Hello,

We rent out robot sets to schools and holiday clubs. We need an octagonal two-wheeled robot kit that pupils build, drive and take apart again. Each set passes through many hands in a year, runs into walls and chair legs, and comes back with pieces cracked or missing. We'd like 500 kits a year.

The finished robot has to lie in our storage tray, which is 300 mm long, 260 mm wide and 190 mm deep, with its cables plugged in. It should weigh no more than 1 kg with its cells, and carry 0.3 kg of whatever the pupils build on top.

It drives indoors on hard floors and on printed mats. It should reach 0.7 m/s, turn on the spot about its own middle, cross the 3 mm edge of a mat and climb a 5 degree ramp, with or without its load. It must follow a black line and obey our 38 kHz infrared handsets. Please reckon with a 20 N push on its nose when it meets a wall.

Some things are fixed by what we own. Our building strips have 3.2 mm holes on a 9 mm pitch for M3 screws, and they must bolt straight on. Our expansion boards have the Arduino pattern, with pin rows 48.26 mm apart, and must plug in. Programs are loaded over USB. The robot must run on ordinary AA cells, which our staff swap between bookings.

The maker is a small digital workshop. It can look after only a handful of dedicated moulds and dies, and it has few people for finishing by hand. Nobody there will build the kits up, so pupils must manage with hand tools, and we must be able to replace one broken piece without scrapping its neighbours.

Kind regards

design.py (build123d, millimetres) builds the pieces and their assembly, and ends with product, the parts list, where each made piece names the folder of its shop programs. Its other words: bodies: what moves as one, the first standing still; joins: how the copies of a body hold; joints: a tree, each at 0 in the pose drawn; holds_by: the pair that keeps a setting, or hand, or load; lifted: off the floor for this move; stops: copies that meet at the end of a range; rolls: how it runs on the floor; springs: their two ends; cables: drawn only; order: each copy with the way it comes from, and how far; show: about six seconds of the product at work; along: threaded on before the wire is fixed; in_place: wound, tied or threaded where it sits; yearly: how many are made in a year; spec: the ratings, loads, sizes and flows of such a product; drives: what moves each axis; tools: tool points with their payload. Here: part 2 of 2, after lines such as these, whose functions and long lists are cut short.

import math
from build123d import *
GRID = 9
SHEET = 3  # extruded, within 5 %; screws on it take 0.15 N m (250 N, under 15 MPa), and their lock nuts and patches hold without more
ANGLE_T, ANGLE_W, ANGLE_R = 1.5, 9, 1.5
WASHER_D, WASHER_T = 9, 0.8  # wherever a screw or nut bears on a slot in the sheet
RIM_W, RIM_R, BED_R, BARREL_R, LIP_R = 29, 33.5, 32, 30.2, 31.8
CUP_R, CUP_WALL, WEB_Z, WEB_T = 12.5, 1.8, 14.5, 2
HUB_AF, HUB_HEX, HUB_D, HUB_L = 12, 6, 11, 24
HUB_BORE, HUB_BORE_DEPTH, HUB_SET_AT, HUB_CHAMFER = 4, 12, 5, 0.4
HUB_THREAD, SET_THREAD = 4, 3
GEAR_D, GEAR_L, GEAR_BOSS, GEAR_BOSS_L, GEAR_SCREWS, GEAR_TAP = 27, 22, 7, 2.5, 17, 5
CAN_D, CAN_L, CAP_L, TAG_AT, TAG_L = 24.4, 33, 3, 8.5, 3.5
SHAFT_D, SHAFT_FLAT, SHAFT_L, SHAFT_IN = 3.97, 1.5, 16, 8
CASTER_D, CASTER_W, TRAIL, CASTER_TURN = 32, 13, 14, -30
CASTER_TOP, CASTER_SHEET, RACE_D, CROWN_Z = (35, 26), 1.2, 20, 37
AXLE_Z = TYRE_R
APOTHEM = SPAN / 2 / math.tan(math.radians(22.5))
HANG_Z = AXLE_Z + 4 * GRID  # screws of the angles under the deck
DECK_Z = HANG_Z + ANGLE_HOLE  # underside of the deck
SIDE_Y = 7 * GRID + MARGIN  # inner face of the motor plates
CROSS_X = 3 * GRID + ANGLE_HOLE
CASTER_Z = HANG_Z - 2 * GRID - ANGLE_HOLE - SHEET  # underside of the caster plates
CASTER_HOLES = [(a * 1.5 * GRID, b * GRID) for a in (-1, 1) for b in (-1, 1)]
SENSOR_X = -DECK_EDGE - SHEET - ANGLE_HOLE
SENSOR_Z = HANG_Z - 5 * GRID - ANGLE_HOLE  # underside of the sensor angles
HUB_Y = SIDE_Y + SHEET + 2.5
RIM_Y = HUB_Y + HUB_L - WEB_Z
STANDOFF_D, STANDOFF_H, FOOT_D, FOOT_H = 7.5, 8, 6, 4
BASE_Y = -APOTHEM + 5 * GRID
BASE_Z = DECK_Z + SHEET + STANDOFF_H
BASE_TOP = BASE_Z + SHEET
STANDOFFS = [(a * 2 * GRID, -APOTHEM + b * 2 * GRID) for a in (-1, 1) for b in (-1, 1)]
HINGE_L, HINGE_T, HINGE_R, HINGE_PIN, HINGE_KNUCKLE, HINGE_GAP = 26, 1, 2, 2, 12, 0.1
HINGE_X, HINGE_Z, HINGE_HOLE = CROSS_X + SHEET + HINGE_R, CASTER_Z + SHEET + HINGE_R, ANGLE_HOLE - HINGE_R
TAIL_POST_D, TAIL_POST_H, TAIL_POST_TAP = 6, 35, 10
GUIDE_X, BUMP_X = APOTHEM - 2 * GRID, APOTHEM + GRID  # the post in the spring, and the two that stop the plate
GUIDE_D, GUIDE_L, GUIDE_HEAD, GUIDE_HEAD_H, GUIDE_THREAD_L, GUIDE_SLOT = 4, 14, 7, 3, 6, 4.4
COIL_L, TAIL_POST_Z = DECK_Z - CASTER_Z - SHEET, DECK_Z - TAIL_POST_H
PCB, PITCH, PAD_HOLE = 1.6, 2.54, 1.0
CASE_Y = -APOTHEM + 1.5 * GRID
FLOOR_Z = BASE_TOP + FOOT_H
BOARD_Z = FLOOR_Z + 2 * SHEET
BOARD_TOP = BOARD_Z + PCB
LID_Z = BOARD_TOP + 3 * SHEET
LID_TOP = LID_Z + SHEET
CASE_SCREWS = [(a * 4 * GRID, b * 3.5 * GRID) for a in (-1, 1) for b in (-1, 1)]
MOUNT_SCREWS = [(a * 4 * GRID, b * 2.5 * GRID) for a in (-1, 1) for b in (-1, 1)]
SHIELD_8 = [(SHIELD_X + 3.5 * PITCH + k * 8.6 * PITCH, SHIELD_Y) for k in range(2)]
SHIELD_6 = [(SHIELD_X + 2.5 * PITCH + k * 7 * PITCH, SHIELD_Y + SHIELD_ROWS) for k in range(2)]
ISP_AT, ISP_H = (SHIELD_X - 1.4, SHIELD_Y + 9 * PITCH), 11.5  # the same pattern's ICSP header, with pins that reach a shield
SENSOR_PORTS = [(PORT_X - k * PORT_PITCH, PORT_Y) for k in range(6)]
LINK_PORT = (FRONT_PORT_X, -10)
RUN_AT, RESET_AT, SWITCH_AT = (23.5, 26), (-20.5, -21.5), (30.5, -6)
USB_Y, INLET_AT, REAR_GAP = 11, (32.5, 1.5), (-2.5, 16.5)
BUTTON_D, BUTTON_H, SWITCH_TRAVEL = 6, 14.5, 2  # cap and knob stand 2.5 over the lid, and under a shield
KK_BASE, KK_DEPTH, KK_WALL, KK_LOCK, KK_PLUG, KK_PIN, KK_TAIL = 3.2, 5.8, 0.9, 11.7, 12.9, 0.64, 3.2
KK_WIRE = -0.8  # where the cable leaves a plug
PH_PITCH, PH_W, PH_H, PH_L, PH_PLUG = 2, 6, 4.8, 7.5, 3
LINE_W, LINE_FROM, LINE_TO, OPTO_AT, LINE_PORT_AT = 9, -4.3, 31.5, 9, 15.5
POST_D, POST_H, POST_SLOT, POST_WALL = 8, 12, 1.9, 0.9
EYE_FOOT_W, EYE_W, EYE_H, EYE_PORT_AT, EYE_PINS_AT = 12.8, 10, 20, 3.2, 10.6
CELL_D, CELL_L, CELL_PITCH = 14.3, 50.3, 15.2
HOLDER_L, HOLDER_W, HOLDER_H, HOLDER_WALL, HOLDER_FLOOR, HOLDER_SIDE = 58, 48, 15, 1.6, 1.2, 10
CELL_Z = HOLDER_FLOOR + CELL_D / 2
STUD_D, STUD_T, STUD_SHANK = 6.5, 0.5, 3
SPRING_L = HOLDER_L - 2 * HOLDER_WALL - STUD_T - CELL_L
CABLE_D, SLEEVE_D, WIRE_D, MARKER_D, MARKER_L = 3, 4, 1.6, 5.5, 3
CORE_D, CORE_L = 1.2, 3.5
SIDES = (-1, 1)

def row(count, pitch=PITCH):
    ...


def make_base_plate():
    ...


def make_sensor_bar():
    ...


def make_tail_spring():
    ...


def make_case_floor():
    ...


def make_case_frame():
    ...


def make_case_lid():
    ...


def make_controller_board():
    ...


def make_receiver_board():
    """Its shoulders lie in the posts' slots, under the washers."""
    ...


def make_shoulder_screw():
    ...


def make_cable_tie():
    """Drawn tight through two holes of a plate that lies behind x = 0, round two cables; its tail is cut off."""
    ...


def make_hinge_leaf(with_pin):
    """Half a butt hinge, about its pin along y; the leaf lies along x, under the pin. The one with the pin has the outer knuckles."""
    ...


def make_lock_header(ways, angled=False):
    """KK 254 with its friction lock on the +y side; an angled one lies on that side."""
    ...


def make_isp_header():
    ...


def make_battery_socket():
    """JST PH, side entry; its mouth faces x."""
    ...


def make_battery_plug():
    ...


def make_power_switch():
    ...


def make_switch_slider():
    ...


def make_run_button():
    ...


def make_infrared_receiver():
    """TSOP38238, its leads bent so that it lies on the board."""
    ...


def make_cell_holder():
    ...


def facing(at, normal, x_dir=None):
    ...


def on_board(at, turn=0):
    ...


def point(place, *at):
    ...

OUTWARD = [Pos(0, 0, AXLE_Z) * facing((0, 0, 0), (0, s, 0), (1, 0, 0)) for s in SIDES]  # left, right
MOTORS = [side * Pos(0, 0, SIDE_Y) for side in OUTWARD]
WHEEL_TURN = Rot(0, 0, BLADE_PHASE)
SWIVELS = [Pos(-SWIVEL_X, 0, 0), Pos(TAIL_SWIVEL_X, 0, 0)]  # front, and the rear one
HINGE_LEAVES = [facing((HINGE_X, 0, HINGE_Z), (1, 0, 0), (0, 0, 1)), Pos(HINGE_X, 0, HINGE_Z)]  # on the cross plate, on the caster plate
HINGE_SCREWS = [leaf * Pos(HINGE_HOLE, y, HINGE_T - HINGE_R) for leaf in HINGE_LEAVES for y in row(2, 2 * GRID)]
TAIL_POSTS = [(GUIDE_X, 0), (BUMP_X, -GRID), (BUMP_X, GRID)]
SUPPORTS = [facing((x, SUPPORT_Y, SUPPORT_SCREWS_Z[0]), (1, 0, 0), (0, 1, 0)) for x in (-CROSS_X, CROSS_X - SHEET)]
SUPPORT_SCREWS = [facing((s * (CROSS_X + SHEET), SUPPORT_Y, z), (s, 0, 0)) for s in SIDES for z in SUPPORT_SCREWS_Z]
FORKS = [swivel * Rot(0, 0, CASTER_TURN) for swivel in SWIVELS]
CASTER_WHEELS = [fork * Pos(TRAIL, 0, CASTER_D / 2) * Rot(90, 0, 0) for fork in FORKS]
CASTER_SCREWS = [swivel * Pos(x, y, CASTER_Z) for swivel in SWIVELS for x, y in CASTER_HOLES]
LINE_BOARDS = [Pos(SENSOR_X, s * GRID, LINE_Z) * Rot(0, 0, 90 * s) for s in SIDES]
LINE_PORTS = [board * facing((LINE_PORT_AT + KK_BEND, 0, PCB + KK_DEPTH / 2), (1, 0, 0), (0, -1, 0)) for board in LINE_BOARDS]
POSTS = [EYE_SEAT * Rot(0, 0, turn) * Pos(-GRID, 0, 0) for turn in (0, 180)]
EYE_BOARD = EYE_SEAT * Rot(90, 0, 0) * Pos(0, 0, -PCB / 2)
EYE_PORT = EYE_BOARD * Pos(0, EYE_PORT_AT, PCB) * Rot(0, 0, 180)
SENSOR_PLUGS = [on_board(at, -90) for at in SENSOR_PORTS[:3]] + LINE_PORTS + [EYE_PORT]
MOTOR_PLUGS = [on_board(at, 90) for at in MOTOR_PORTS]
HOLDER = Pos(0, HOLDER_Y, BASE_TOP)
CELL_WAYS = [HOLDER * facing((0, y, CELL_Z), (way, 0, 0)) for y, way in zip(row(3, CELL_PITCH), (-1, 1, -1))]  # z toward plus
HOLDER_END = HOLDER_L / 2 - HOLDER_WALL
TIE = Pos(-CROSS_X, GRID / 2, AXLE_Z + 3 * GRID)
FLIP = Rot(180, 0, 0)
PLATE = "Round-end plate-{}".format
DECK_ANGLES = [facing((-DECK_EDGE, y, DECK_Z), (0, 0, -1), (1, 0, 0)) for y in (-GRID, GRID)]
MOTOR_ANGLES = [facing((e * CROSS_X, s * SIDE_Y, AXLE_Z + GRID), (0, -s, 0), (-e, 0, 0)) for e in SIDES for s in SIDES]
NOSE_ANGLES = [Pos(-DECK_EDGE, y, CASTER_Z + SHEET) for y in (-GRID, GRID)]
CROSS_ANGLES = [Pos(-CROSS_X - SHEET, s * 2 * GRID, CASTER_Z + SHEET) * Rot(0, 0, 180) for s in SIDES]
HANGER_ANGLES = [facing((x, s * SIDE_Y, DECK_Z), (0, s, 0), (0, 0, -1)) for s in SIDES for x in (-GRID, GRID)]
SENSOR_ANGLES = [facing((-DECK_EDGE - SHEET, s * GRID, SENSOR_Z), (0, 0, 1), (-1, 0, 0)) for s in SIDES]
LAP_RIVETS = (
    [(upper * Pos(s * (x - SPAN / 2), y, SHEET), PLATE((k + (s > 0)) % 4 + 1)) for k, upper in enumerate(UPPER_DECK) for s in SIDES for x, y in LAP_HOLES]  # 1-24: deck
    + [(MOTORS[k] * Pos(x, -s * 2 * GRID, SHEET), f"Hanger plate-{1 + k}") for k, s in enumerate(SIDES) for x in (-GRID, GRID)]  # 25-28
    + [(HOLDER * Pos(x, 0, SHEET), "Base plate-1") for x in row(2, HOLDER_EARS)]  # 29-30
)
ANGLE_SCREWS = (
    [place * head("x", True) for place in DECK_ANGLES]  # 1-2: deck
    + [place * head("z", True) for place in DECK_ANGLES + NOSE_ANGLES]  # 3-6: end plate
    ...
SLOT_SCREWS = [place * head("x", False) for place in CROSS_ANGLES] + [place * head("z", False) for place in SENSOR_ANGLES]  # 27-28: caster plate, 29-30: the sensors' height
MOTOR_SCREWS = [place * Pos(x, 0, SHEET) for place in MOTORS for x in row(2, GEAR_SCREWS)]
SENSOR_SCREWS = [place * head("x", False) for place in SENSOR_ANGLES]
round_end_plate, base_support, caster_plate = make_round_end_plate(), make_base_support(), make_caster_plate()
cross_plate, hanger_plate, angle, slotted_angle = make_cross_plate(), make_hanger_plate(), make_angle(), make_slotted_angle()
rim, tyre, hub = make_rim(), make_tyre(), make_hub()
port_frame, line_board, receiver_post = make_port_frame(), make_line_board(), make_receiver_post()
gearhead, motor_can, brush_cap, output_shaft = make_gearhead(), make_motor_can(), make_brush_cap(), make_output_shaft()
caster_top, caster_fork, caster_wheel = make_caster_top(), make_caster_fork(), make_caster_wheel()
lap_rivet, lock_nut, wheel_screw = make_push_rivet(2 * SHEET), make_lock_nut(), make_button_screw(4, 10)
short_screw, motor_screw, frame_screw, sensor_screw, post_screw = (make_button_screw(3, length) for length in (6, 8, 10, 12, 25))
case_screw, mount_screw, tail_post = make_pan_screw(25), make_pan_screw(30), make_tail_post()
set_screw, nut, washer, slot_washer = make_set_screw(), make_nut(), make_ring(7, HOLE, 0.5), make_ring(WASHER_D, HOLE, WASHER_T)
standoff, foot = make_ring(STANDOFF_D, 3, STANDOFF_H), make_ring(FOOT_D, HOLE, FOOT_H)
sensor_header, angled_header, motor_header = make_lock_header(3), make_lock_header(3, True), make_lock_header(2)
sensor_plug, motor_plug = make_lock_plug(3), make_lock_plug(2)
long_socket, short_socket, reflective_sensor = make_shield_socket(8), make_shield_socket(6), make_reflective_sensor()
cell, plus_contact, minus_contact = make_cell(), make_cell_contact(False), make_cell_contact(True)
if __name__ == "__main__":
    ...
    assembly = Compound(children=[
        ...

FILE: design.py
        *[facing((s * CROSS_X, 0, AXLE_Z + 2 * GRID), (s, 0, 0), (0, 1, 0)) * cross_plate for s in SIDES],  # Cross plate
        *[facing((0, s * SIDE_Y, HANG_Z - GRID / 2), (0, -s, 0), (1, 0, 0)) * hanger_plate for s in SIDES],  # Hanger plate
        Pos(0, BASE_Y, BASE_Z) * make_base_plate(),  # Base plate-1
        *[place * base_support for place in SUPPORTS],  # Base support
        *[place * sensor_screw for place in SUPPORT_SCREWS],  # Support screw
        *[place * Pos(0, 0, -2 * SHEET) * FLIP * lock_nut for place in SUPPORT_SCREWS],  # Support nut
        Pos(SENSOR_X, 0, SENSOR_Z - SHEET) * make_sensor_bar(),  # Sensor bar-1
        *[place * angle for place in DECK_ANGLES + MOTOR_ANGLES + NOSE_ANGLES + CROSS_ANGLES],  # Angle
        *[place * slotted_angle for place in HANGER_ANGLES + SENSOR_ANGLES],  # Slotted angle
        *[place * frame_screw for place in ANGLE_SCREWS + SLOT_SCREWS],  # Angle screw
        *[place * Pos(0, 0, -SHEET - ANGLE_T) * FLIP * lock_nut for place in ANGLE_SCREWS],  # Angle nut
        *[place * Pos(0, 0, -SHEET - ANGLE_T - WASHER_T) * FLIP * lock_nut for place in SLOT_SCREWS],  # Angle nut
        *[place * Pos(0, 0, -SHEET - ANGLE_T) * FLIP * slot_washer for place in SLOT_SCREWS],  # Slot washer
        *[place * slot_washer for place in MOTOR_SCREWS],  # Slot washer
        *[place * Pos(0, 0, -SHEET) * FLIP * slot_washer for place in POSTS],  # Slot washer
        *[place * lap_rivet for place, _ in LAP_RIVETS],  # Lap rivet
        *[place * sensor_screw for place in SENSOR_SCREWS],  # Sensor screw
        *[place * Pos(0, 0, -ANGLE_T - SHEET - PCB) * FLIP * lock_nut for place in SENSOR_SCREWS],  # Sensor nut
        TIE * make_cable_tie(),  # Cable tie-1
        *[place * gearhead for place in MOTORS],  # Gearhead
        *[place * motor_can for place in MOTORS],  # Motor
        *[place * brush_cap for place in MOTORS],  # Brush cap
        *[place * WHEEL_TURN * output_shaft for place in MOTORS],  # Output shaft
        *[place * Pos(0, 0, WASHER_T) * motor_screw for place in MOTOR_SCREWS],  # Motor screw
        *[side * WHEEL_TURN * Pos(0, 0, HUB_Y) * hub for side in OUTWARD],  # Hub
        *[side * WHEEL_TURN * facing((SHAFT_FLAT + 4, 0, HUB_Y + HUB_SET_AT), (1, 0, 0)) * set_screw for side in OUTWARD],  # Set screw
        *[side * WHEEL_TURN * Pos(0, 0, RIM_Y) * rim for side in OUTWARD],  # Rim
        *[side * Pos(0, 0, RIM_Y + RIM_W / 2) * tyre for side in OUTWARD],  # Tyre
        *[side * Pos(0, 0, RIM_Y + WEB_Z + WEB_T) * wheel_screw for side in OUTWARD],  # Wheel screw
        *[place * caster_top for place in SWIVELS],  # Caster top
        *[place * caster_fork for place in FORKS],  # Caster fork
        *[place * caster_wheel for place in CASTER_WHEELS],  # Caster wheel
        *[place * Pos(0, 0, SHEET) * frame_screw for place in CASTER_SCREWS],  # Caster screw
        HINGE_LEAVES[0] * make_hinge_leaf(True),  # Fixed leaf-1
        HINGE_LEAVES[1] * make_hinge_leaf(False),  # Moving leaf-1
        *[place * frame_screw for place in HINGE_SCREWS],  # Hinge screw
        *[place * Pos(0, 0, -HINGE_T - SHEET) * FLIP * lock_nut for place in HINGE_SCREWS],  # Hinge nut
        *[Pos(x, y, TAIL_POST_Z) * tail_post for x, y in TAIL_POSTS],  # Tail post
        *[Pos(x, y, DECK_Z + SHEET) * motor_screw for x, y in TAIL_POSTS],  # Tail screw
        Pos(GUIDE_X, 0, TAIL_POST_Z - GUIDE_L) * FLIP * make_shoulder_screw(),  # Guide screw-1
        Pos(GUIDE_X, 0, CASTER_Z + SHEET) * make_tail_spring(),  # Tail spring-1
        *[Pos(x, y, DECK_Z + SHEET) * standoff for x, y in STANDOFFS],  # Standoff
        *[Pos(x, y, BASE_TOP) * short_screw for x, y in STANDOFFS],  # Standoff screw
        *[Pos(x, y, DECK_Z) * FLIP * short_screw for x, y in STANDOFFS],  # Standoff screw
        *[Pos(x, CASE_Y + y, BASE_TOP) * foot for x, y in MOUNT_SCREWS],  # Case spacer
        Pos(0, CASE_Y, FLOOR_Z) * make_case_floor(),  # Case floor-1
        *[Pos(0, CASE_Y, z) * port_frame for z in (BOARD_Z - SHEET, BOARD_TOP, BOARD_TOP + SHEET)],  # Port frame
        Pos(0, CASE_Y, LID_Z - SHEET) * make_case_frame(),  # Case frame-1
        Pos(0, CASE_Y, LID_Z) * make_case_lid(),  # Case lid-1
        Pos(0, CASE_Y, BOARD_Z) * make_controller_board(),  # Controller board-1
        *[Pos(x, CASE_Y + y, LID_TOP) * case_screw for x, y in CASE_SCREWS],  # Case screw
        *[Pos(x, CASE_Y + y, LID_TOP) * mount_screw for x, y in MOUNT_SCREWS],  # Mount screw
        *[on_board(at, -90) * sensor_header for at in SENSOR_PORTS],  # Sensor header
        EYE_PORT * sensor_header,  # Sensor header-7
        *[place * motor_header for place in MOTOR_PLUGS],  # Motor header
        on_board(LINK_PORT, 90) * make_lock_header(6),  # Link header-1
        *[on_board(at) * long_socket for at in SHIELD_8],  # Long shield socket
        *[on_board(at) * short_socket for at in SHIELD_6],  # Short shield socket
        on_board(ISP_AT) * make_isp_header(),  # ISP header-1
        on_board(INLET_AT) * make_battery_socket(),  # Battery socket-1
        on_board(INLET_AT) * make_battery_plug(),  # Battery plug-1
        on_board(SWITCH_AT) * make_power_switch(),  # Power switch-1
        on_board(SWITCH_AT) * Pos(-SWITCH_TRAVEL / 2, 0, 0) * make_switch_slider(),  # Switch slider-1
        on_board(RUN_AT) * make_run_button(),  # Run button-1
        *[place * sensor_plug for place in SENSOR_PLUGS],  # Sensor plug
        *[place * motor_plug for place in MOTOR_PLUGS],  # Motor plug
        *[place * line_board for place in LINE_BOARDS],  # Line board
        *[place * angled_header for place in LINE_PORTS],  # Angled header
        *[place * Pos(OPTO_AT, 0, 0) * FLIP * reflective_sensor for place in LINE_BOARDS],  # Reflective sensor
        EYE_BOARD * make_receiver_board(),  # Receiver board-1
        EYE_BOARD * Pos(0, EYE_PINS_AT, PCB) * make_infrared_receiver(),  # Infrared receiver-1
        *[place * receiver_post for place in POSTS],  # Receiver post
        *[place * Pos(0, 0, POST_H) * washer for place in POSTS],  # Post washer
        *[place * Pos(0, 0, POST_H + 0.5) * post_screw for place in POSTS],  # Post screw
        HOLDER * make_cell_holder(),  # Cell holder-1
        *[way * Pos(0, 0, HOLDER_END) * FLIP * plus_contact for way in CELL_WAYS],  # Plus contact
        *[way * Pos(0, 0, -HOLDER_END) * minus_contact for way in CELL_WAYS],  # Minus contact
        *[way * Pos(0, 0, SPRING_L - HOLDER_END) * cell for way in CELL_WAYS],  # Cell
        *[place * Pos(0, 0, -CASTER_SHEET) * FLIP * lock_nut for place in CASTER_SCREWS],  # Caster nut
        *[Pos(x, CASE_Y + y, FLOOR_Z) * FLIP * nut for x, y in CASE_SCREWS],  # Case nut
        *[Pos(x, CASE_Y + y, BASE_Z) * FLIP * nut for x, y in MOUNT_SCREWS],  # Mount nut
        *[place * Pos(0, 0, -SHEET - WASHER_T) * FLIP * lock_nut for place in POSTS],  # Post nut
    ])


def copies(name, first, last=None):
    """Names from first to last, or from 1 to first."""
    return [f"{name}-{k}" for k in (range(first, last + 1) if last else range(1, first + 1))]


def put(names, way=(0, 0, 1), travel=30):
    return {"put": names, "from": [round(v, 4) for v in way], "travel": travel}


def along_axes(name, places, first, last, side=1):
    """Each goes in along its own axis; those that point one way go in together."""
    ways = {}
    for k in range(first, last + 1):
        ways.setdefault(tuple(side * round(v) for v in places[k - 1].z_axis.direction), []).append(f"{name}-{k}")
    return [put(names, way, 14 if side > 0 else 7) for way, names in ways.items()]


def set_rivets(first, last):
    return along_axes("Lap rivet", [place for place, _ in LAP_RIVETS], first, last)


def bolt(first, last):
    """Screws, washers where they pass a slot in the sheet, and nuts."""
    places, plain = ANGLE_SCREWS + SLOT_SCREWS, len(ANGLE_SCREWS)
    washers = along_axes("Slot washer", SLOT_SCREWS, first - plain, last - plain, -1) if first > plain else []
    return along_axes("Angle screw", places, first, last) + washers + along_axes("Angle nut", places, first, last, -1)


def fit_caster(k):
    """Each nut slides in under the top plate from the side, and its screw is driven from above."""
    nuts = [put([name], (0, y / GRID, 0), 20) for name, (_, y) in zip(copies("Caster nut", 4 * k - 3, 4 * k), CASTER_HOLES)]
    return [{"put": [f"Caster plate-{k}"]}, put([f"Caster {name}-{k}" for name in ("top", "fork", "wheel")], DOWNWARD), *nuts, put(copies("Caster screw", 4 * k - 3, 4 * k))]


def tail_swing(face_z, x, z):
    """The angle at which the face of the tail's plate that lies at face_z meets a point."""
    x, z = x - HINGE_X, z - HINGE_Z
    return round(math.degrees(math.atan2(z, x) + math.asin((HINGE_Z - face_z) / math.hypot(x, z))), 1)


def group(name, *steps):
    return {"group": name, "steps": list(steps)}


def lead(d, finish, *through):
    """A cable through points, or through pairs of a point and a direction."""
    return {"d": d, "finish": finish, "through": [["frame", *map(list, p if len(p) == 2 else [p])] for p in through]}


def mouth(plug):
    return point(plug, 0, KK_WIRE, KK_BASE + KK_PLUG)


def sensor_cable(plug, way, *through):
    """Black, with a heat-shrink sleeve from each end to the next point; its three cores fan out into the controller's plug."""
    end = point(plug, 0, KK_WIRE, KK_BASE + KK_PLUG + CORE_L)
    through = (*through, (end, way))
    cores = [lead(CORE_D, colour, (end, way), (point(plug, x, KK_WIRE, KK_BASE + KK_PLUG - 2), DOWNWARD)) for x, colour in zip(row(3), (BLACK, RED, "white plastic"))]
    return [lead(CABLE_D, "black rubber", *through), lead(SLEEVE_D, BLUE, *through[:2]), lead(SLEEVE_D, BLUE, *through[-2:]), *cores]


def motor_cable(k, marker, *through):
    """Black, with a sleeve from its plug to the third point and a marker ring at the second; past the tie, a core goes to each tag."""
    at, way = map(Vector, through[1])
    ring = [tuple(at + way.normalized() * s * MARKER_L / 2) for s in SIDES]
    tied, end = (point(TIE, CABLE_D / 2, SIDES[k] * CABLE_D / 2, 0), DOWNWARD), ((-18, SIDES[k] * CABLE_D, AXLE_Z + TAG_AT), (1, 0, -0.3))
    tags = [(point(MOTORS[k], -1, s * TAG_AT, -GEAR_L - CAN_L - CAP_L - TAG_L + 1), BACKWARD) for s in SIDES]
    return [lead(CABLE_D, "black rubber", *through, tied, end), lead(SLEEVE_D, RED, *through[:3]), lead(MARKER_D, marker, *ring), *[lead(CORE_D, BLACK, end, tag) for tag in tags]]


BLUE, RED, PINK, BROWN = "#3fa2dc plastic", "#e8454a plastic", "#e9b4b0 plastic", "#8a5030 plastic"
BLACK = "#1c1c1c plastic"
CREAM = "#efd9b8 plastic"
GEARMOTOR = "DC gear motor 12 V 200 rpm 34:1, 7 ohm, 0.15 A rated, 4 mm flatted shaft"
CASTER = "swivel caster 32 x 13, 44.5 high, ball race, PP wheel"
HINGE = "steel butt hinge 26 x 30"
CELL_HOLDER = "battery holder 3 x AA with mounting ears, spring contacts and twin lead"
SWITCH = "slide switch SPDT 30 V 0.3 A with detent"
DOWNWARD, FORWARD, BACKWARD = (0, 0, -1), (-1, 0, 0), (1, 0, 0)
EYE_WAY = tuple(EYE_PORT.z_axis.direction)
TAIL_DROP = tail_swing(CASTER_Z, GUIDE_X + math.sqrt(GUIDE_HEAD ** 2 - GUIDE_SLOT ** 2) / 2, TAIL_POST_Z - GUIDE_L)
TAIL_RISE = tail_swing(CASTER_Z + SHEET, BUMP_X + TAIL_POST_D / 2, TAIL_POST_Z)


def made(folder, material="PETG", finish=BLACK, **more):
    return {"folder": folder, "material": material, "finish": finish, **more}


def bought(name, finish, material, grams, **more):
    return {"bought": name, "finish": finish, "material": material, "grams": grams, **more}


def tapped(d, pitch, start, end):
    return {"male": False, "d": d, "pitch": pitch, "from": list(start), "to": list(end)}


product = {
    "name": "Octagonal two-wheeled robot kit",
    "yearly": 500,
    "pieces": {
        "Round-end plate": made("round_end_plate"),
        "End plate": made("end_plate"),
        "Caster plate": made("caster_plate"),
        "Cross plate": made("cross_plate"),
        "Hanger plate": made("hanger_plate"),
        "Base plate": made("base_plate"),
        "Base support": made("base_support"),
        "Sensor bar": made("sensor_bar"),
        "Tail spring": made("tail_spring", "spring steel", "zinc steel"),
        "Angle": made("angle", "aluminium 5052-H32", "aluminium"),
        "Slotted angle": made("slotted_angle", "aluminium 5052-H32", "aluminium"),
        "Rim": made("rim", "ABS"),
        "Tyre": made("tyre", "rubber NR", "black rubber"),
        "Hub": made("hub", "brass C360", "brass", threads=[tapped(HUB_THREAD, 0.7, (0, 0, HUB_L), (0, 0, HUB_BORE_DEPTH)), tapped(SET_THREAD, 0.5, (HUB_D / 2, 0, HUB_SET_AT), (HUB_BORE / 2, 0, HUB_SET_AT))]),
        "Case floor": made("case_floor", finish="clear"),
        "Case frame": made("case_frame"),
        "Port frame": made("port_frame"),
        "Case lid": made("case_lid", finish="#2a2a2c plastic"),
        "Controller board": made("controller_board", "FR4", "#2456a8 plastic"),
        "Line board": made("line_board", "FR4", "#6f9a2e plastic"),
        "Receiver board": made("receiver_board", "FR4", "#6f9a2e plastic"),
        "Receiver post": made("receiver_post", "ABS"),
        "Lap rivet": bought("nylon push rivet 3 x 6", BLACK, "PA6", 0.1, flexible=True),
        "Cable tie": bought("nylon cable tie 2.5 x 100", BLACK, "PA6", 0.1, flexible=True),
        "Gearhead": bought(GEARMOTOR, "#222224 plastic", "steel", 36, threads=[tapped(3, 0.5, (x, 0, 0), (x, 0, -GEAR_TAP)) for x in row(2, GEAR_SCREWS)]),
        "Motor": bought(GEARMOTOR, "zinc steel", "steel", 46),
        "Brush cap": bought(GEARMOTOR, "#39465a plastic", "PA6", 3),
        "Output shaft": bought(GEARMOTOR, "steel", "steel", 3),
        "Caster top": bought(CASTER, "zinc steel", "steel", 12),
        "Caster fork": bought(CASTER, "zinc steel", "steel", 11),
        "Caster wheel": bought(CASTER, "#e2d6d2 plastic", "PP", 5),
        "Fixed leaf": bought(HINGE, "zinc steel", "steel", 4.2),
        "Moving leaf": bought(HINGE, "zinc steel", "steel", 3.4),
        "Tail post": bought("round aluminium standoff M3 x 35, tapped at both ends", "black paint", "aluminium 6061-T6", 2.3,
                            threads=[tapped(3, 0.5, (0, 0, 0), (0, 0, TAIL_POST_TAP)), tapped(3, 0.5, (0, 0, TAIL_POST_H), (0, 0, TAIL_POST_H - TAIL_POST_TAP))]),
        # Guide, tail, motor, standoff, wheel, set, case and mount screws have a nylon locking patch
        "Guide screw": bought("socket shoulder screw 4 x 14, M3", "blackened steel", "steel", 2.5, threads=[{**tapped(3, 0.5, (0, 0, -GUIDE_L), (0, 0, -GUIDE_L - GUIDE_THREAD_L)), "male": True}]),
        "Tail screw": {"bought": "ISO7380 M3x8", "finish": "blackened steel"},
        "Hinge screw": {"bought": "ISO7380 M3x10", "finish": "blackened steel"},
        "Motor screw": {"bought": "ISO7380 M3x8", "finish": "blackened steel"},
        "Standoff screw": {"bought": "ISO7380 M3x6", "finish": "blackened steel"},
        "Caster screw": {"bought": "ISO7380 M3x10", "finish": "blackened steel"},
        "Angle screw": {"bought": "ISO7380 M3x10", "finish": "blackened steel"},
        "Sensor screw": {"bought": "ISO7380 M3x12", "finish": "blackened steel"},
        "Support screw": {"bought": "ISO7380 M3x12", "finish": "blackened steel"},
        "Post screw": {"bought": "ISO7380 M3x25", "finish": "blackened steel"},
        "Wheel screw": {"bought": "ISO7380 M4x10", "finish": "blackened steel"},
        "Case screw": {"bought": "ISO7045 M3x25", "finish": "blackened steel"},
        "Mount screw": {"bought": "ISO7045 M3x30", "finish": "blackened steel"},
        "Set screw": {"bought": "ISO4026 M3x4"},
        **{f"{name} nut": {"bought": "ISO10511 M3", "finish": "blackened steel"} for name in ("Angle", "Sensor", "Caster", "Hinge", "Support", "Post")},
        **{f"{name} nut": {"bought": "ISO4032 M3"} for name in ("Case", "Mount")},
        "Post washer": {"bought": "ISO7089 M3", "finish": "blackened steel"},
        "Slot washer": bought("large washer 3.2 x 9 x 0.8 (ISO 7093)", "blackened steel", "steel", 0.35),
        "Standoff": bought("round steel standoff M3 x 8, tapped through", "blackened steel", "steel", 2.3, threads=[tapped(3, 0.5, (0, 0, 0), (0, 0, STANDOFF_H))]),
        "Case spacer": bought("nylon spacer 6 x 3.2 x 4", BLACK, "PA6", 0.1),
        "Sensor header": bought("KK 254 header, 3 ways, 4 A", CREAM, "PA6", 0.4),
        "Angled header": bought("KK 254 right-angle header, 3 ways, 4 A", CREAM, "PA6", 0.4),
        "Motor header": bought("KK 254 header, 2 ways, 4 A", "#d81e28 plastic", "PA6", 0.3),
        "Link header": bought("KK 254 header, 6 ways, 4 A", "#e6dcd4 plastic", "PA6", 0.8),
        "Sensor plug": bought("KK 254 plug, 3 ways, crimped on its cable", CREAM, "PA6", 0.6),
        "Motor plug": bought("KK 254 plug, 2 ways, crimped on its cable", "#d81e28 plastic", "PA6", 0.4),
        "Long shield socket": bought("tall female header 2.54 mm, 8 ways", BLACK, "PBT-GF30", 0.9),
        "Short shield socket": bought("tall female header 2.54 mm, 6 ways", BLACK, "PBT-GF30", 0.7),
        "ISP header": bought("pin header 2.54 mm, 2 x 3, 9 mm pins", "nickel", "PBT-GF30", 0.4),
        "Battery socket": bought("JST PH side-entry socket, 2 ways, 2 A", "white plastic", "PA6", 0.2),
        "Battery plug": bought("JST PH plug, 2 ways, 2 A", "white plastic", "PA6", 0.2),
        "Power switch": bought(SWITCH, "steel", "steel", 0.7),
        "Switch slider": bought(SWITCH, BLACK, "acetal (POM)", 0.1),
        "Run button": bought("tactile switch 6 x 6 with round cap, 12 V 50 mA", "#3b3a86 plastic", "PA6", 0.6),
        "Reflective sensor": bought("TCRT5000 reflective optical sensor with daylight filter", BLACK, "PC", 0.4),
        "Infrared receiver": bought("TSOP38238 infrared receiver 38 kHz", BLACK, "PC", 0.3),
        "Cell holder": bought(CELL_HOLDER, BLACK, "PP", 11),
        "Plus contact": bought(CELL_HOLDER, "nickel", "steel", 0.3),
        "Minus contact": bought(CELL_HOLDER, "nickel", "steel", 0.5),
        "Cell": {"bought": "CELL AA", "finish": "#efe9e4 plastic", "grams": 23},
    },
    "bodies": {
        "frame": [],
        **{f"{side} wheel": [f"{name}-{1 + k}" for name in ("Output shaft", "Hub", "Set screw", "Rim", "Tyre", "Wheel screw")] for k, side in enumerate(("left", "right"))},
        **{f"{end} fork": [f"Caster fork-{1 + k}"] for k, end in enumerate(("front", "rear"))},
        **{f"{end} caster wheel": [f"Caster wheel-{1 + k}"] for k, end in enumerate(("front", "rear"))},
        "tail": ["Caster plate-2", "Caster top-2", "Moving leaf-1", *copies("Caster screw", 5, 8), *copies("Caster nut", 5, 8), *copies("Hinge screw", 3, 4), *copies("Hinge nut", 3, 4)],
        "slider": ["Switch slider-1"],
    },
    "joins": [
        *[[f"Lap rivet-{1 + k}", copy, "snap"] for k, (_, copy) in enumerate(LAP_RIVETS)],
        ["Cable tie-1", "Cross plate-1", "tie"],  # it locks by its own ratchet
        *[[f"Tyre-{k}", f"Rim-{k}", "snap"] for k in (1, 2)],
        *[[name, "Controller board-1", "solder"] for name in copies("Sensor header", 6) + copies("Motor header", 2) + copies("Long shield socket", 2) + copies("Short shield socket", 2) + ["Link header-1", "ISP header-1", "Battery socket-1", "Power switch-1", "Run button-1"]],
        *[[f"{name}-{k}", f"Line board-{k}", "solder"] for name in ("Angled header", "Reflective sensor") for k in (1, 2)],
        *[[name, "Receiver board-1", "solder"] for name in ("Sensor header-7", "Infrared receiver-1")],
        *[[plug, header, "snap"] for plug, header in zip(copies("Sensor plug", 6) + copies("Motor plug", 2), copies("Sensor header", 3) + copies("Angled header", 2) + ["Sensor header-7"] + copies("Motor header", 2))],
        ["Battery plug-1", "Battery socket-1", "press"],  # a friction lock that is pulled out by hand
        *[[f"Cell-{k}", "Cell holder-1", "snap"] for k in (1, 2, 3)],
    ],
    "joints": [
        *[{"name": f"{side} wheel", "type": "hinge", "on": "frame", "moves": f"{side} wheel", "at": [0, s * SIDE_Y, AXLE_Z], "axis": [0, -1, 0]} for side, s in zip(("left", "right"), SIDES)],
        {"name": "tail", "type": "hinge", "on": "frame", "moves": "tail", "at": [HINGE_X, 0, HINGE_Z], "axis": [0, -1, 0], "range": [TAIL_DROP, TAIL_RISE], "lifted": True},
        *[{"name": f"{end} swivel", "type": "hinge", "on": on, "moves": f"{end} fork", "at": point(fork, 0, 0, CROWN_Z), "axis": [0, 0, 1]} for end, on, fork in zip(("front", "rear"), ("frame", "tail"), FORKS)],
        *[{"name": f"{end} caster wheel", "type": "hinge", "on": f"{end} fork", "moves": f"{end} caster wheel", "at": list(wheel.position), "axis": list(wheel.z_axis.direction)} for end, wheel in zip(("front", "rear"), CASTER_WHEELS)],
        {"name": "power", "type": "slide", "on": "frame", "moves": "slider", "at": point(on_board(SWITCH_AT), 0, 0, 2.5), "axis": [1, 0, 0], "range": [0, SWITCH_TRAVEL], "holds_by": ["Power switch-1", "Switch slider-1"]},
    ],
    "stops": [
        *[{"joint": "power", "at": at, "between": ["Switch slider-1", "Power switch-1"]} for at in (0, SWITCH_TRAVEL)],
        {"joint": "tail", "at": TAIL_DROP, "between": ["Caster plate-2", "Guide screw-1"]},
        {"joint": "tail", "at": TAIL_RISE, "between": ["Caster plate-2", "Tail post-2"]},
    ],
    "springs": [{"copy": "Tail spring-1", "from": ["frame", [GUIDE_X, 0, DECK_Z]], "to": ["tail", [GUIDE_X, 0, CASTER_Z + SHEET]]}],
    "drives": [{"joint": f"{side} wheel", "by": [f"Gearhead-{1 + k}", f"Output shaft-{1 + k}"], "rated": 0.06, "peak": 0.2, "speed": 1200} for k, side in enumerate(("left", "right"))],
    "tools": [{"on": "Round-end plate-2", "at": [-APOTHEM, 0, DECK_Z + SHEET], "payload_kg": 0.3}],
    "rolls": {"along": [-1, 0, 0], "wheels": [["left wheel", "Tyre-1"], ["right wheel", "Tyre-2"], ["front caster wheel", "Caster wheel-1"], ["rear caster wheel", "Caster wheel-2"]]},
    # Rails: three AA cells, 4.5 V, 1.8 A at most, by the twin lead to J14 (2 A), then a 2 A polyfuse, a reverse-polarity MOSFET and the MOSFET that the power switch works, which cuts the drives.
    # 12 V, 4.4 W: an MT3608L step-up converter whose intake is limited to 1.7 A. Asked for more, this rail sags and the cells' doesn't (3.2 V behind 0.7 ohm).
    # On tired cells a detector pauses it at 2.6 V, so the logic keeps running. A 13 V suppressor takes the braking energy at 16 V, under the bridge's 18.
    # The DRV8848 twin bridge (asleep during reset) chops each motor's current at 0.5 A, which is its peak torque; at the rated torque it takes 0.15 A.
    # Both motors at their peak, stalled or starting: 2 x (0.5 A)^2 x 8.4 ohm of winding, bridge and shunt = 4.2 W. Both at rated torque and full speed: 3.6 W.
    # 5 V, 0.15 A: an MT3608 behind a 0.5 A polyfuse, or USB through its own and a diode, for the ATmega32U4 and the sensors.
    # Right motor: bridge A, J7. Left motor: bridge B, J8. Each by a red-sleeved cable of 2 x 0.25 mm2.
    # Right line sensor: J1, input A0. Receiver: J2, A1. Left line sensor: J3, A2. Each by a blue-sleeved cable of 3 x 0.14 mm2.
    # The robot has no brake, encoder, fan or stop button.
    "cables": [
        *sensor_cable(SENSOR_PLUGS[2], (0.15, -0.9, -0.4), (mouth(LINE_PORTS[0]), (0.1, -0.7, 0.7)), ((-117, -57, 42), (0.4, -0.25, 0.9)), (-109, -60, 57), (-100, -54, 71), (-90, -32, 79), (-75, 0, 79), (-58, 14, 85), (-52, 13, 104),
                 (-47, 9, 126), (-38, 5, 143), (-25, -5, 148), ((-13, -27, 141), (0.35, -0.9, -0.3))),
        *sensor_cable(SENSOR_PLUGS[0], (0, -0.15, -1), (mouth(LINE_PORTS[1]), (0.1, 0.7, 0.7)), ((-117, 48, 39), (0.4, 0, 0.9)), (-107, 46, 59), (-94, 44, 75), (-72, 47, 80), (-49, 44, 84), (-36, 37, 98), (-28, 32, 114),
                 (-22, 22, 137), (-17, 12, 157), (-9, -5, 167), (-3, -22, 166), ((3, -39, 152), (0.2, -0.55, -0.8))),
        *sensor_cable(SENSOR_PLUGS[1], (-0.2, -0.3, -0.9), (mouth(EYE_PORT), EYE_WAY), ((42, 39, 106), (-0.45, -0.65, 0.65)), (34, 23, 124), (23, -11, 139), ((8, -34, 145), (-0.6, -0.8, -0.1))),
        *motor_cable(1, BLACK, (mouth(MOTOR_PLUGS[0]), (0, 0.7, 0.7)), ((-34, -51, 138), (0, 1, 0.3)), ((-35, -37, 140), (-0.1, 1, 0.15)), (-38, -15, 142), (-41, 1, 137), (-44, 11, 122), (-45, 14, 102), (-40, 8, 83)),
        *motor_cable(0, BROWN, (mouth(MOTOR_PLUGS[1]), (-0.55, 0.65, 0.5)), ((-39, -61, 134), (-0.5, 0.85, -0.1)), ((-46, -46, 129), (-0.25, 0.85, -0.45)), (-49, -34, 120), (-48, -16, 104), (-41, -1, 84)),
        # The holder's own links put the cells in series and bring plus out beside the minus eyelet; they aren't drawn
        *[lead(WIRE_D, PINK, (point(HOLDER, HOLDER_L / 2 + STUD_T * (s < 0), -CELL_PITCH + STUD_D * (s > 0), CELL_Z), BACKWARD), (38 + s, -19 + s, 122), (46 + s, -36, 125), (51 + s, -55, 124), (51 + s, -67 - s / 2, 121),
               (point(on_board(INLET_AT), PH_L + PH_PLUG, -s * PH_PITCH / 2, PH_H / 2), FORWARD)) for s in SIDES],
    ],
    "order": [
        {"put": copies("Round-end plate", 4)},
        put(copies("Round-end plate", 5, 8)),
        *set_rivets(1, 24),
        put(copies("Angle", 2) + copies("Slotted angle", 4) + copies("Tail post", 3), DOWNWARD),
        *bolt(1, 2), *bolt(21, 24), put(copies("Tail screw", 3), travel=14),
        group("receiver", {"put": ["Receiver board-1"]}, put(["Sensor header-7", "Infrared receiver-1"], EYE_WAY, 10)),
        put(copies("Receiver post", 2)), put(["@receiver"]), put(copies("Post washer", 2)), put(copies("Post screw", 2)),
        put(copies("Slot washer", 9, 10), DOWNWARD, 12), put(copies("Post nut", 2), DOWNWARD, 12),
        group("board", {"put": ["Controller board-1"]},
              put(copies("Sensor header", 6) + copies("Motor header", 2) + copies("Long shield socket", 2) + copies("Short shield socket", 2) + ["Link header-1", "ISP header-1", "Battery socket-1", "Run button-1"]),
              put(["Power switch-1", "Switch slider-1"])),
        group("controller", {"put": ["Case floor-1"]}, put(["Port frame-1"]), put(["@board"]), put(["Port frame-2"]), put(["Port frame-3"]), put(["Case frame-1"]), put(["Case lid-1"]),
              put(copies("Case screw", 4)), put(copies("Case nut", 4), DOWNWARD, 10)),
        group("top", {"put": ["Base plate-1"]}, put(copies("Standoff", 4), DOWNWARD), put(copies("Standoff screw", 4)),
              put(["Cell holder-1"] + copies("Plus contact", 3) + copies("Minus contact", 3)), *set_rivets(29, 30),
              put(copies("Case spacer", 4)), put(["@controller"]), put(copies("Mount screw", 4), travel=35), put(copies("Mount nut", 4), DOWNWARD, 10)),
        put(["@top"]), put(copies("Standoff screw", 5, 8), DOWNWARD, 10),

        *[group(f"drive {k}", {"put": [PLATE(8 + k)]}, put([f"Hanger plate-{k}"], (0, -s, 0)), *set_rivets(23 + 2 * k, 24 + 2 * k),
                put([f"{name}-{k}" for name in ("Gearhead", "Motor", "Brush cap", "Output shaft")], (0, -s, 0)),
                put(copies("Slot washer", 2 * k + 3, 2 * k + 4), (0, s, 0), 10), put(copies("Motor screw", 2 * k - 1, 2 * k), (0, s, 0), 12),
                put([f"Hub-{k}"], (0, s, 0)), put([f"Set screw-{k}"], (OUTWARD[k - 1] * WHEEL_TURN).x_axis.direction, 8)) for k, s in zip((1, 2), SIDES)],
        # Nose and tail are built on their cross plates, in the open, and the drives then join them
        group("front caster", *fit_caster(1), put(copies("Angle", 9, 10)), *bolt(27, 28)),
        group("end plate", {"put": ["End plate-1"]}, put(copies("Angle", 7, 8), BACKWARD), *bolt(5, 6)),
        group("nose", {"put": ["Cross plate-1"]}, put(copies("Angle", 3, 4), BACKWARD), *bolt(13, 14), put(["@front caster"], FORWARD), *bolt(25, 26), put(["@end plate"], travel=40), *bolt(7, 8)),
        group("rear caster", *fit_caster(2), put(["Fixed leaf-1", "Moving leaf-1"]), put(copies("Hinge screw", 3, 4), travel=14), put(copies("Hinge nut", 3, 4), DOWNWARD, 7)),
        group("rear", {"put": ["Cross plate-2"]}, put(copies("Angle", 5, 6), FORWARD), *bolt(15, 16), put(["@rear caster"], BACKWARD), put(copies("Hinge screw", 2), BACKWARD, 14), put(copies("Hinge nut", 2), FORWARD, 7)),
        group("motor frame", {"put": ["@nose"]}, put(["@drive 1"], BACKWARD), put(["@drive 2"], BACKWARD), *bolt(9, 10), put(["@rear"], BACKWARD), *bolt(11, 12)),
        put(["Tail spring-1"], DOWNWARD, 40), put(["@motor frame"], DOWNWARD, 40), *bolt(17, 20), *bolt(3, 4), put(["Guide screw-1"], DOWNWARD, 22),
        *[{"put": [name], "path": [[0, 12, 0], [0, 0, 70]]} for name in copies("Base support", 2)],
        *along_axes("Support screw", SUPPORT_SCREWS, 1, 4), *along_axes("Support nut", SUPPORT_SCREWS, 1, 4, -1),
        *[group(f"line sensor {k}", {"put": [f"Line board-{k}"]}, put([f"Angled header-{k}"]), put([f"Reflective sensor-{k}"], DOWNWARD)) for k in (1, 2)],
        put(copies("Slotted angle", 5, 6), FORWARD), *bolt(29, 30),
        *[put([name], DOWNWARD, 10) for name in ("Sensor bar-1", "@line sensor 1", "@line sensor 2")], put(copies("Sensor screw", 2), travel=14), put(copies("Sensor nut", 2), DOWNWARD, 7),
        *[step for k, s in zip((1, 2), SIDES) for step in (
            group(f"wheel {k}", {"put": [f"Rim-{k}"]}, put([f"Tyre-{k}"], (0, s, 0), 40)), put([f"@wheel {k}"], (0, s, 0), 40), put([f"Wheel screw-{k}"], (0, s, 0)))],
        put(copies("Sensor plug", 3) + copies("Motor plug", 2)), *[put([f"Sensor plug-{k}"], SENSOR_PLUGS[k - 1].z_axis.direction, 12) for k in (4, 5, 6)],
        {"put": ["Cable tie-1"], "in_place": "threaded"}, put(["Battery plug-1"], BACKWARD, 10), put(copies("Cell", 3)),
    ],
    "show": [
        {"move": {"power": SWITCH_TRAVEL}, "seconds": 0.5},
        {"move": {"front swivel": -CASTER_TURN, "rear swivel": -CASTER_TURN}, "seconds": 0.5},
        {"move": {"roll": 300}, "seconds": 2},
        {"move": {"front swivel": 180 - CASTER_TURN, "rear swivel": 180 - CASTER_TURN}, "seconds": 0.7},
        {"move": {"roll": 0}, "seconds": 2},
    ],
    "spec": {"grams": 950, "volts": 4.5,
             "loads": [{"on": "Round-end plate-2", "newtons": 9, "way": [0, 0, -1]},  # the payload on a bump
                       {"on": "Cell holder-1", "newtons": 20, "way": [0, 0, -1]},  # a cell is pressed in
                       {"on": "Case lid-1", "newtons": 30, "way": [0, 0, -1]},  # a shield or plug is pressed in
                       {"on": "Sensor bar-1", "newtons": 20, "way": [1, 0, 0]},  # it drives into something
                       {"joint": "left wheel", "newton_metres": 0.2}]},
}
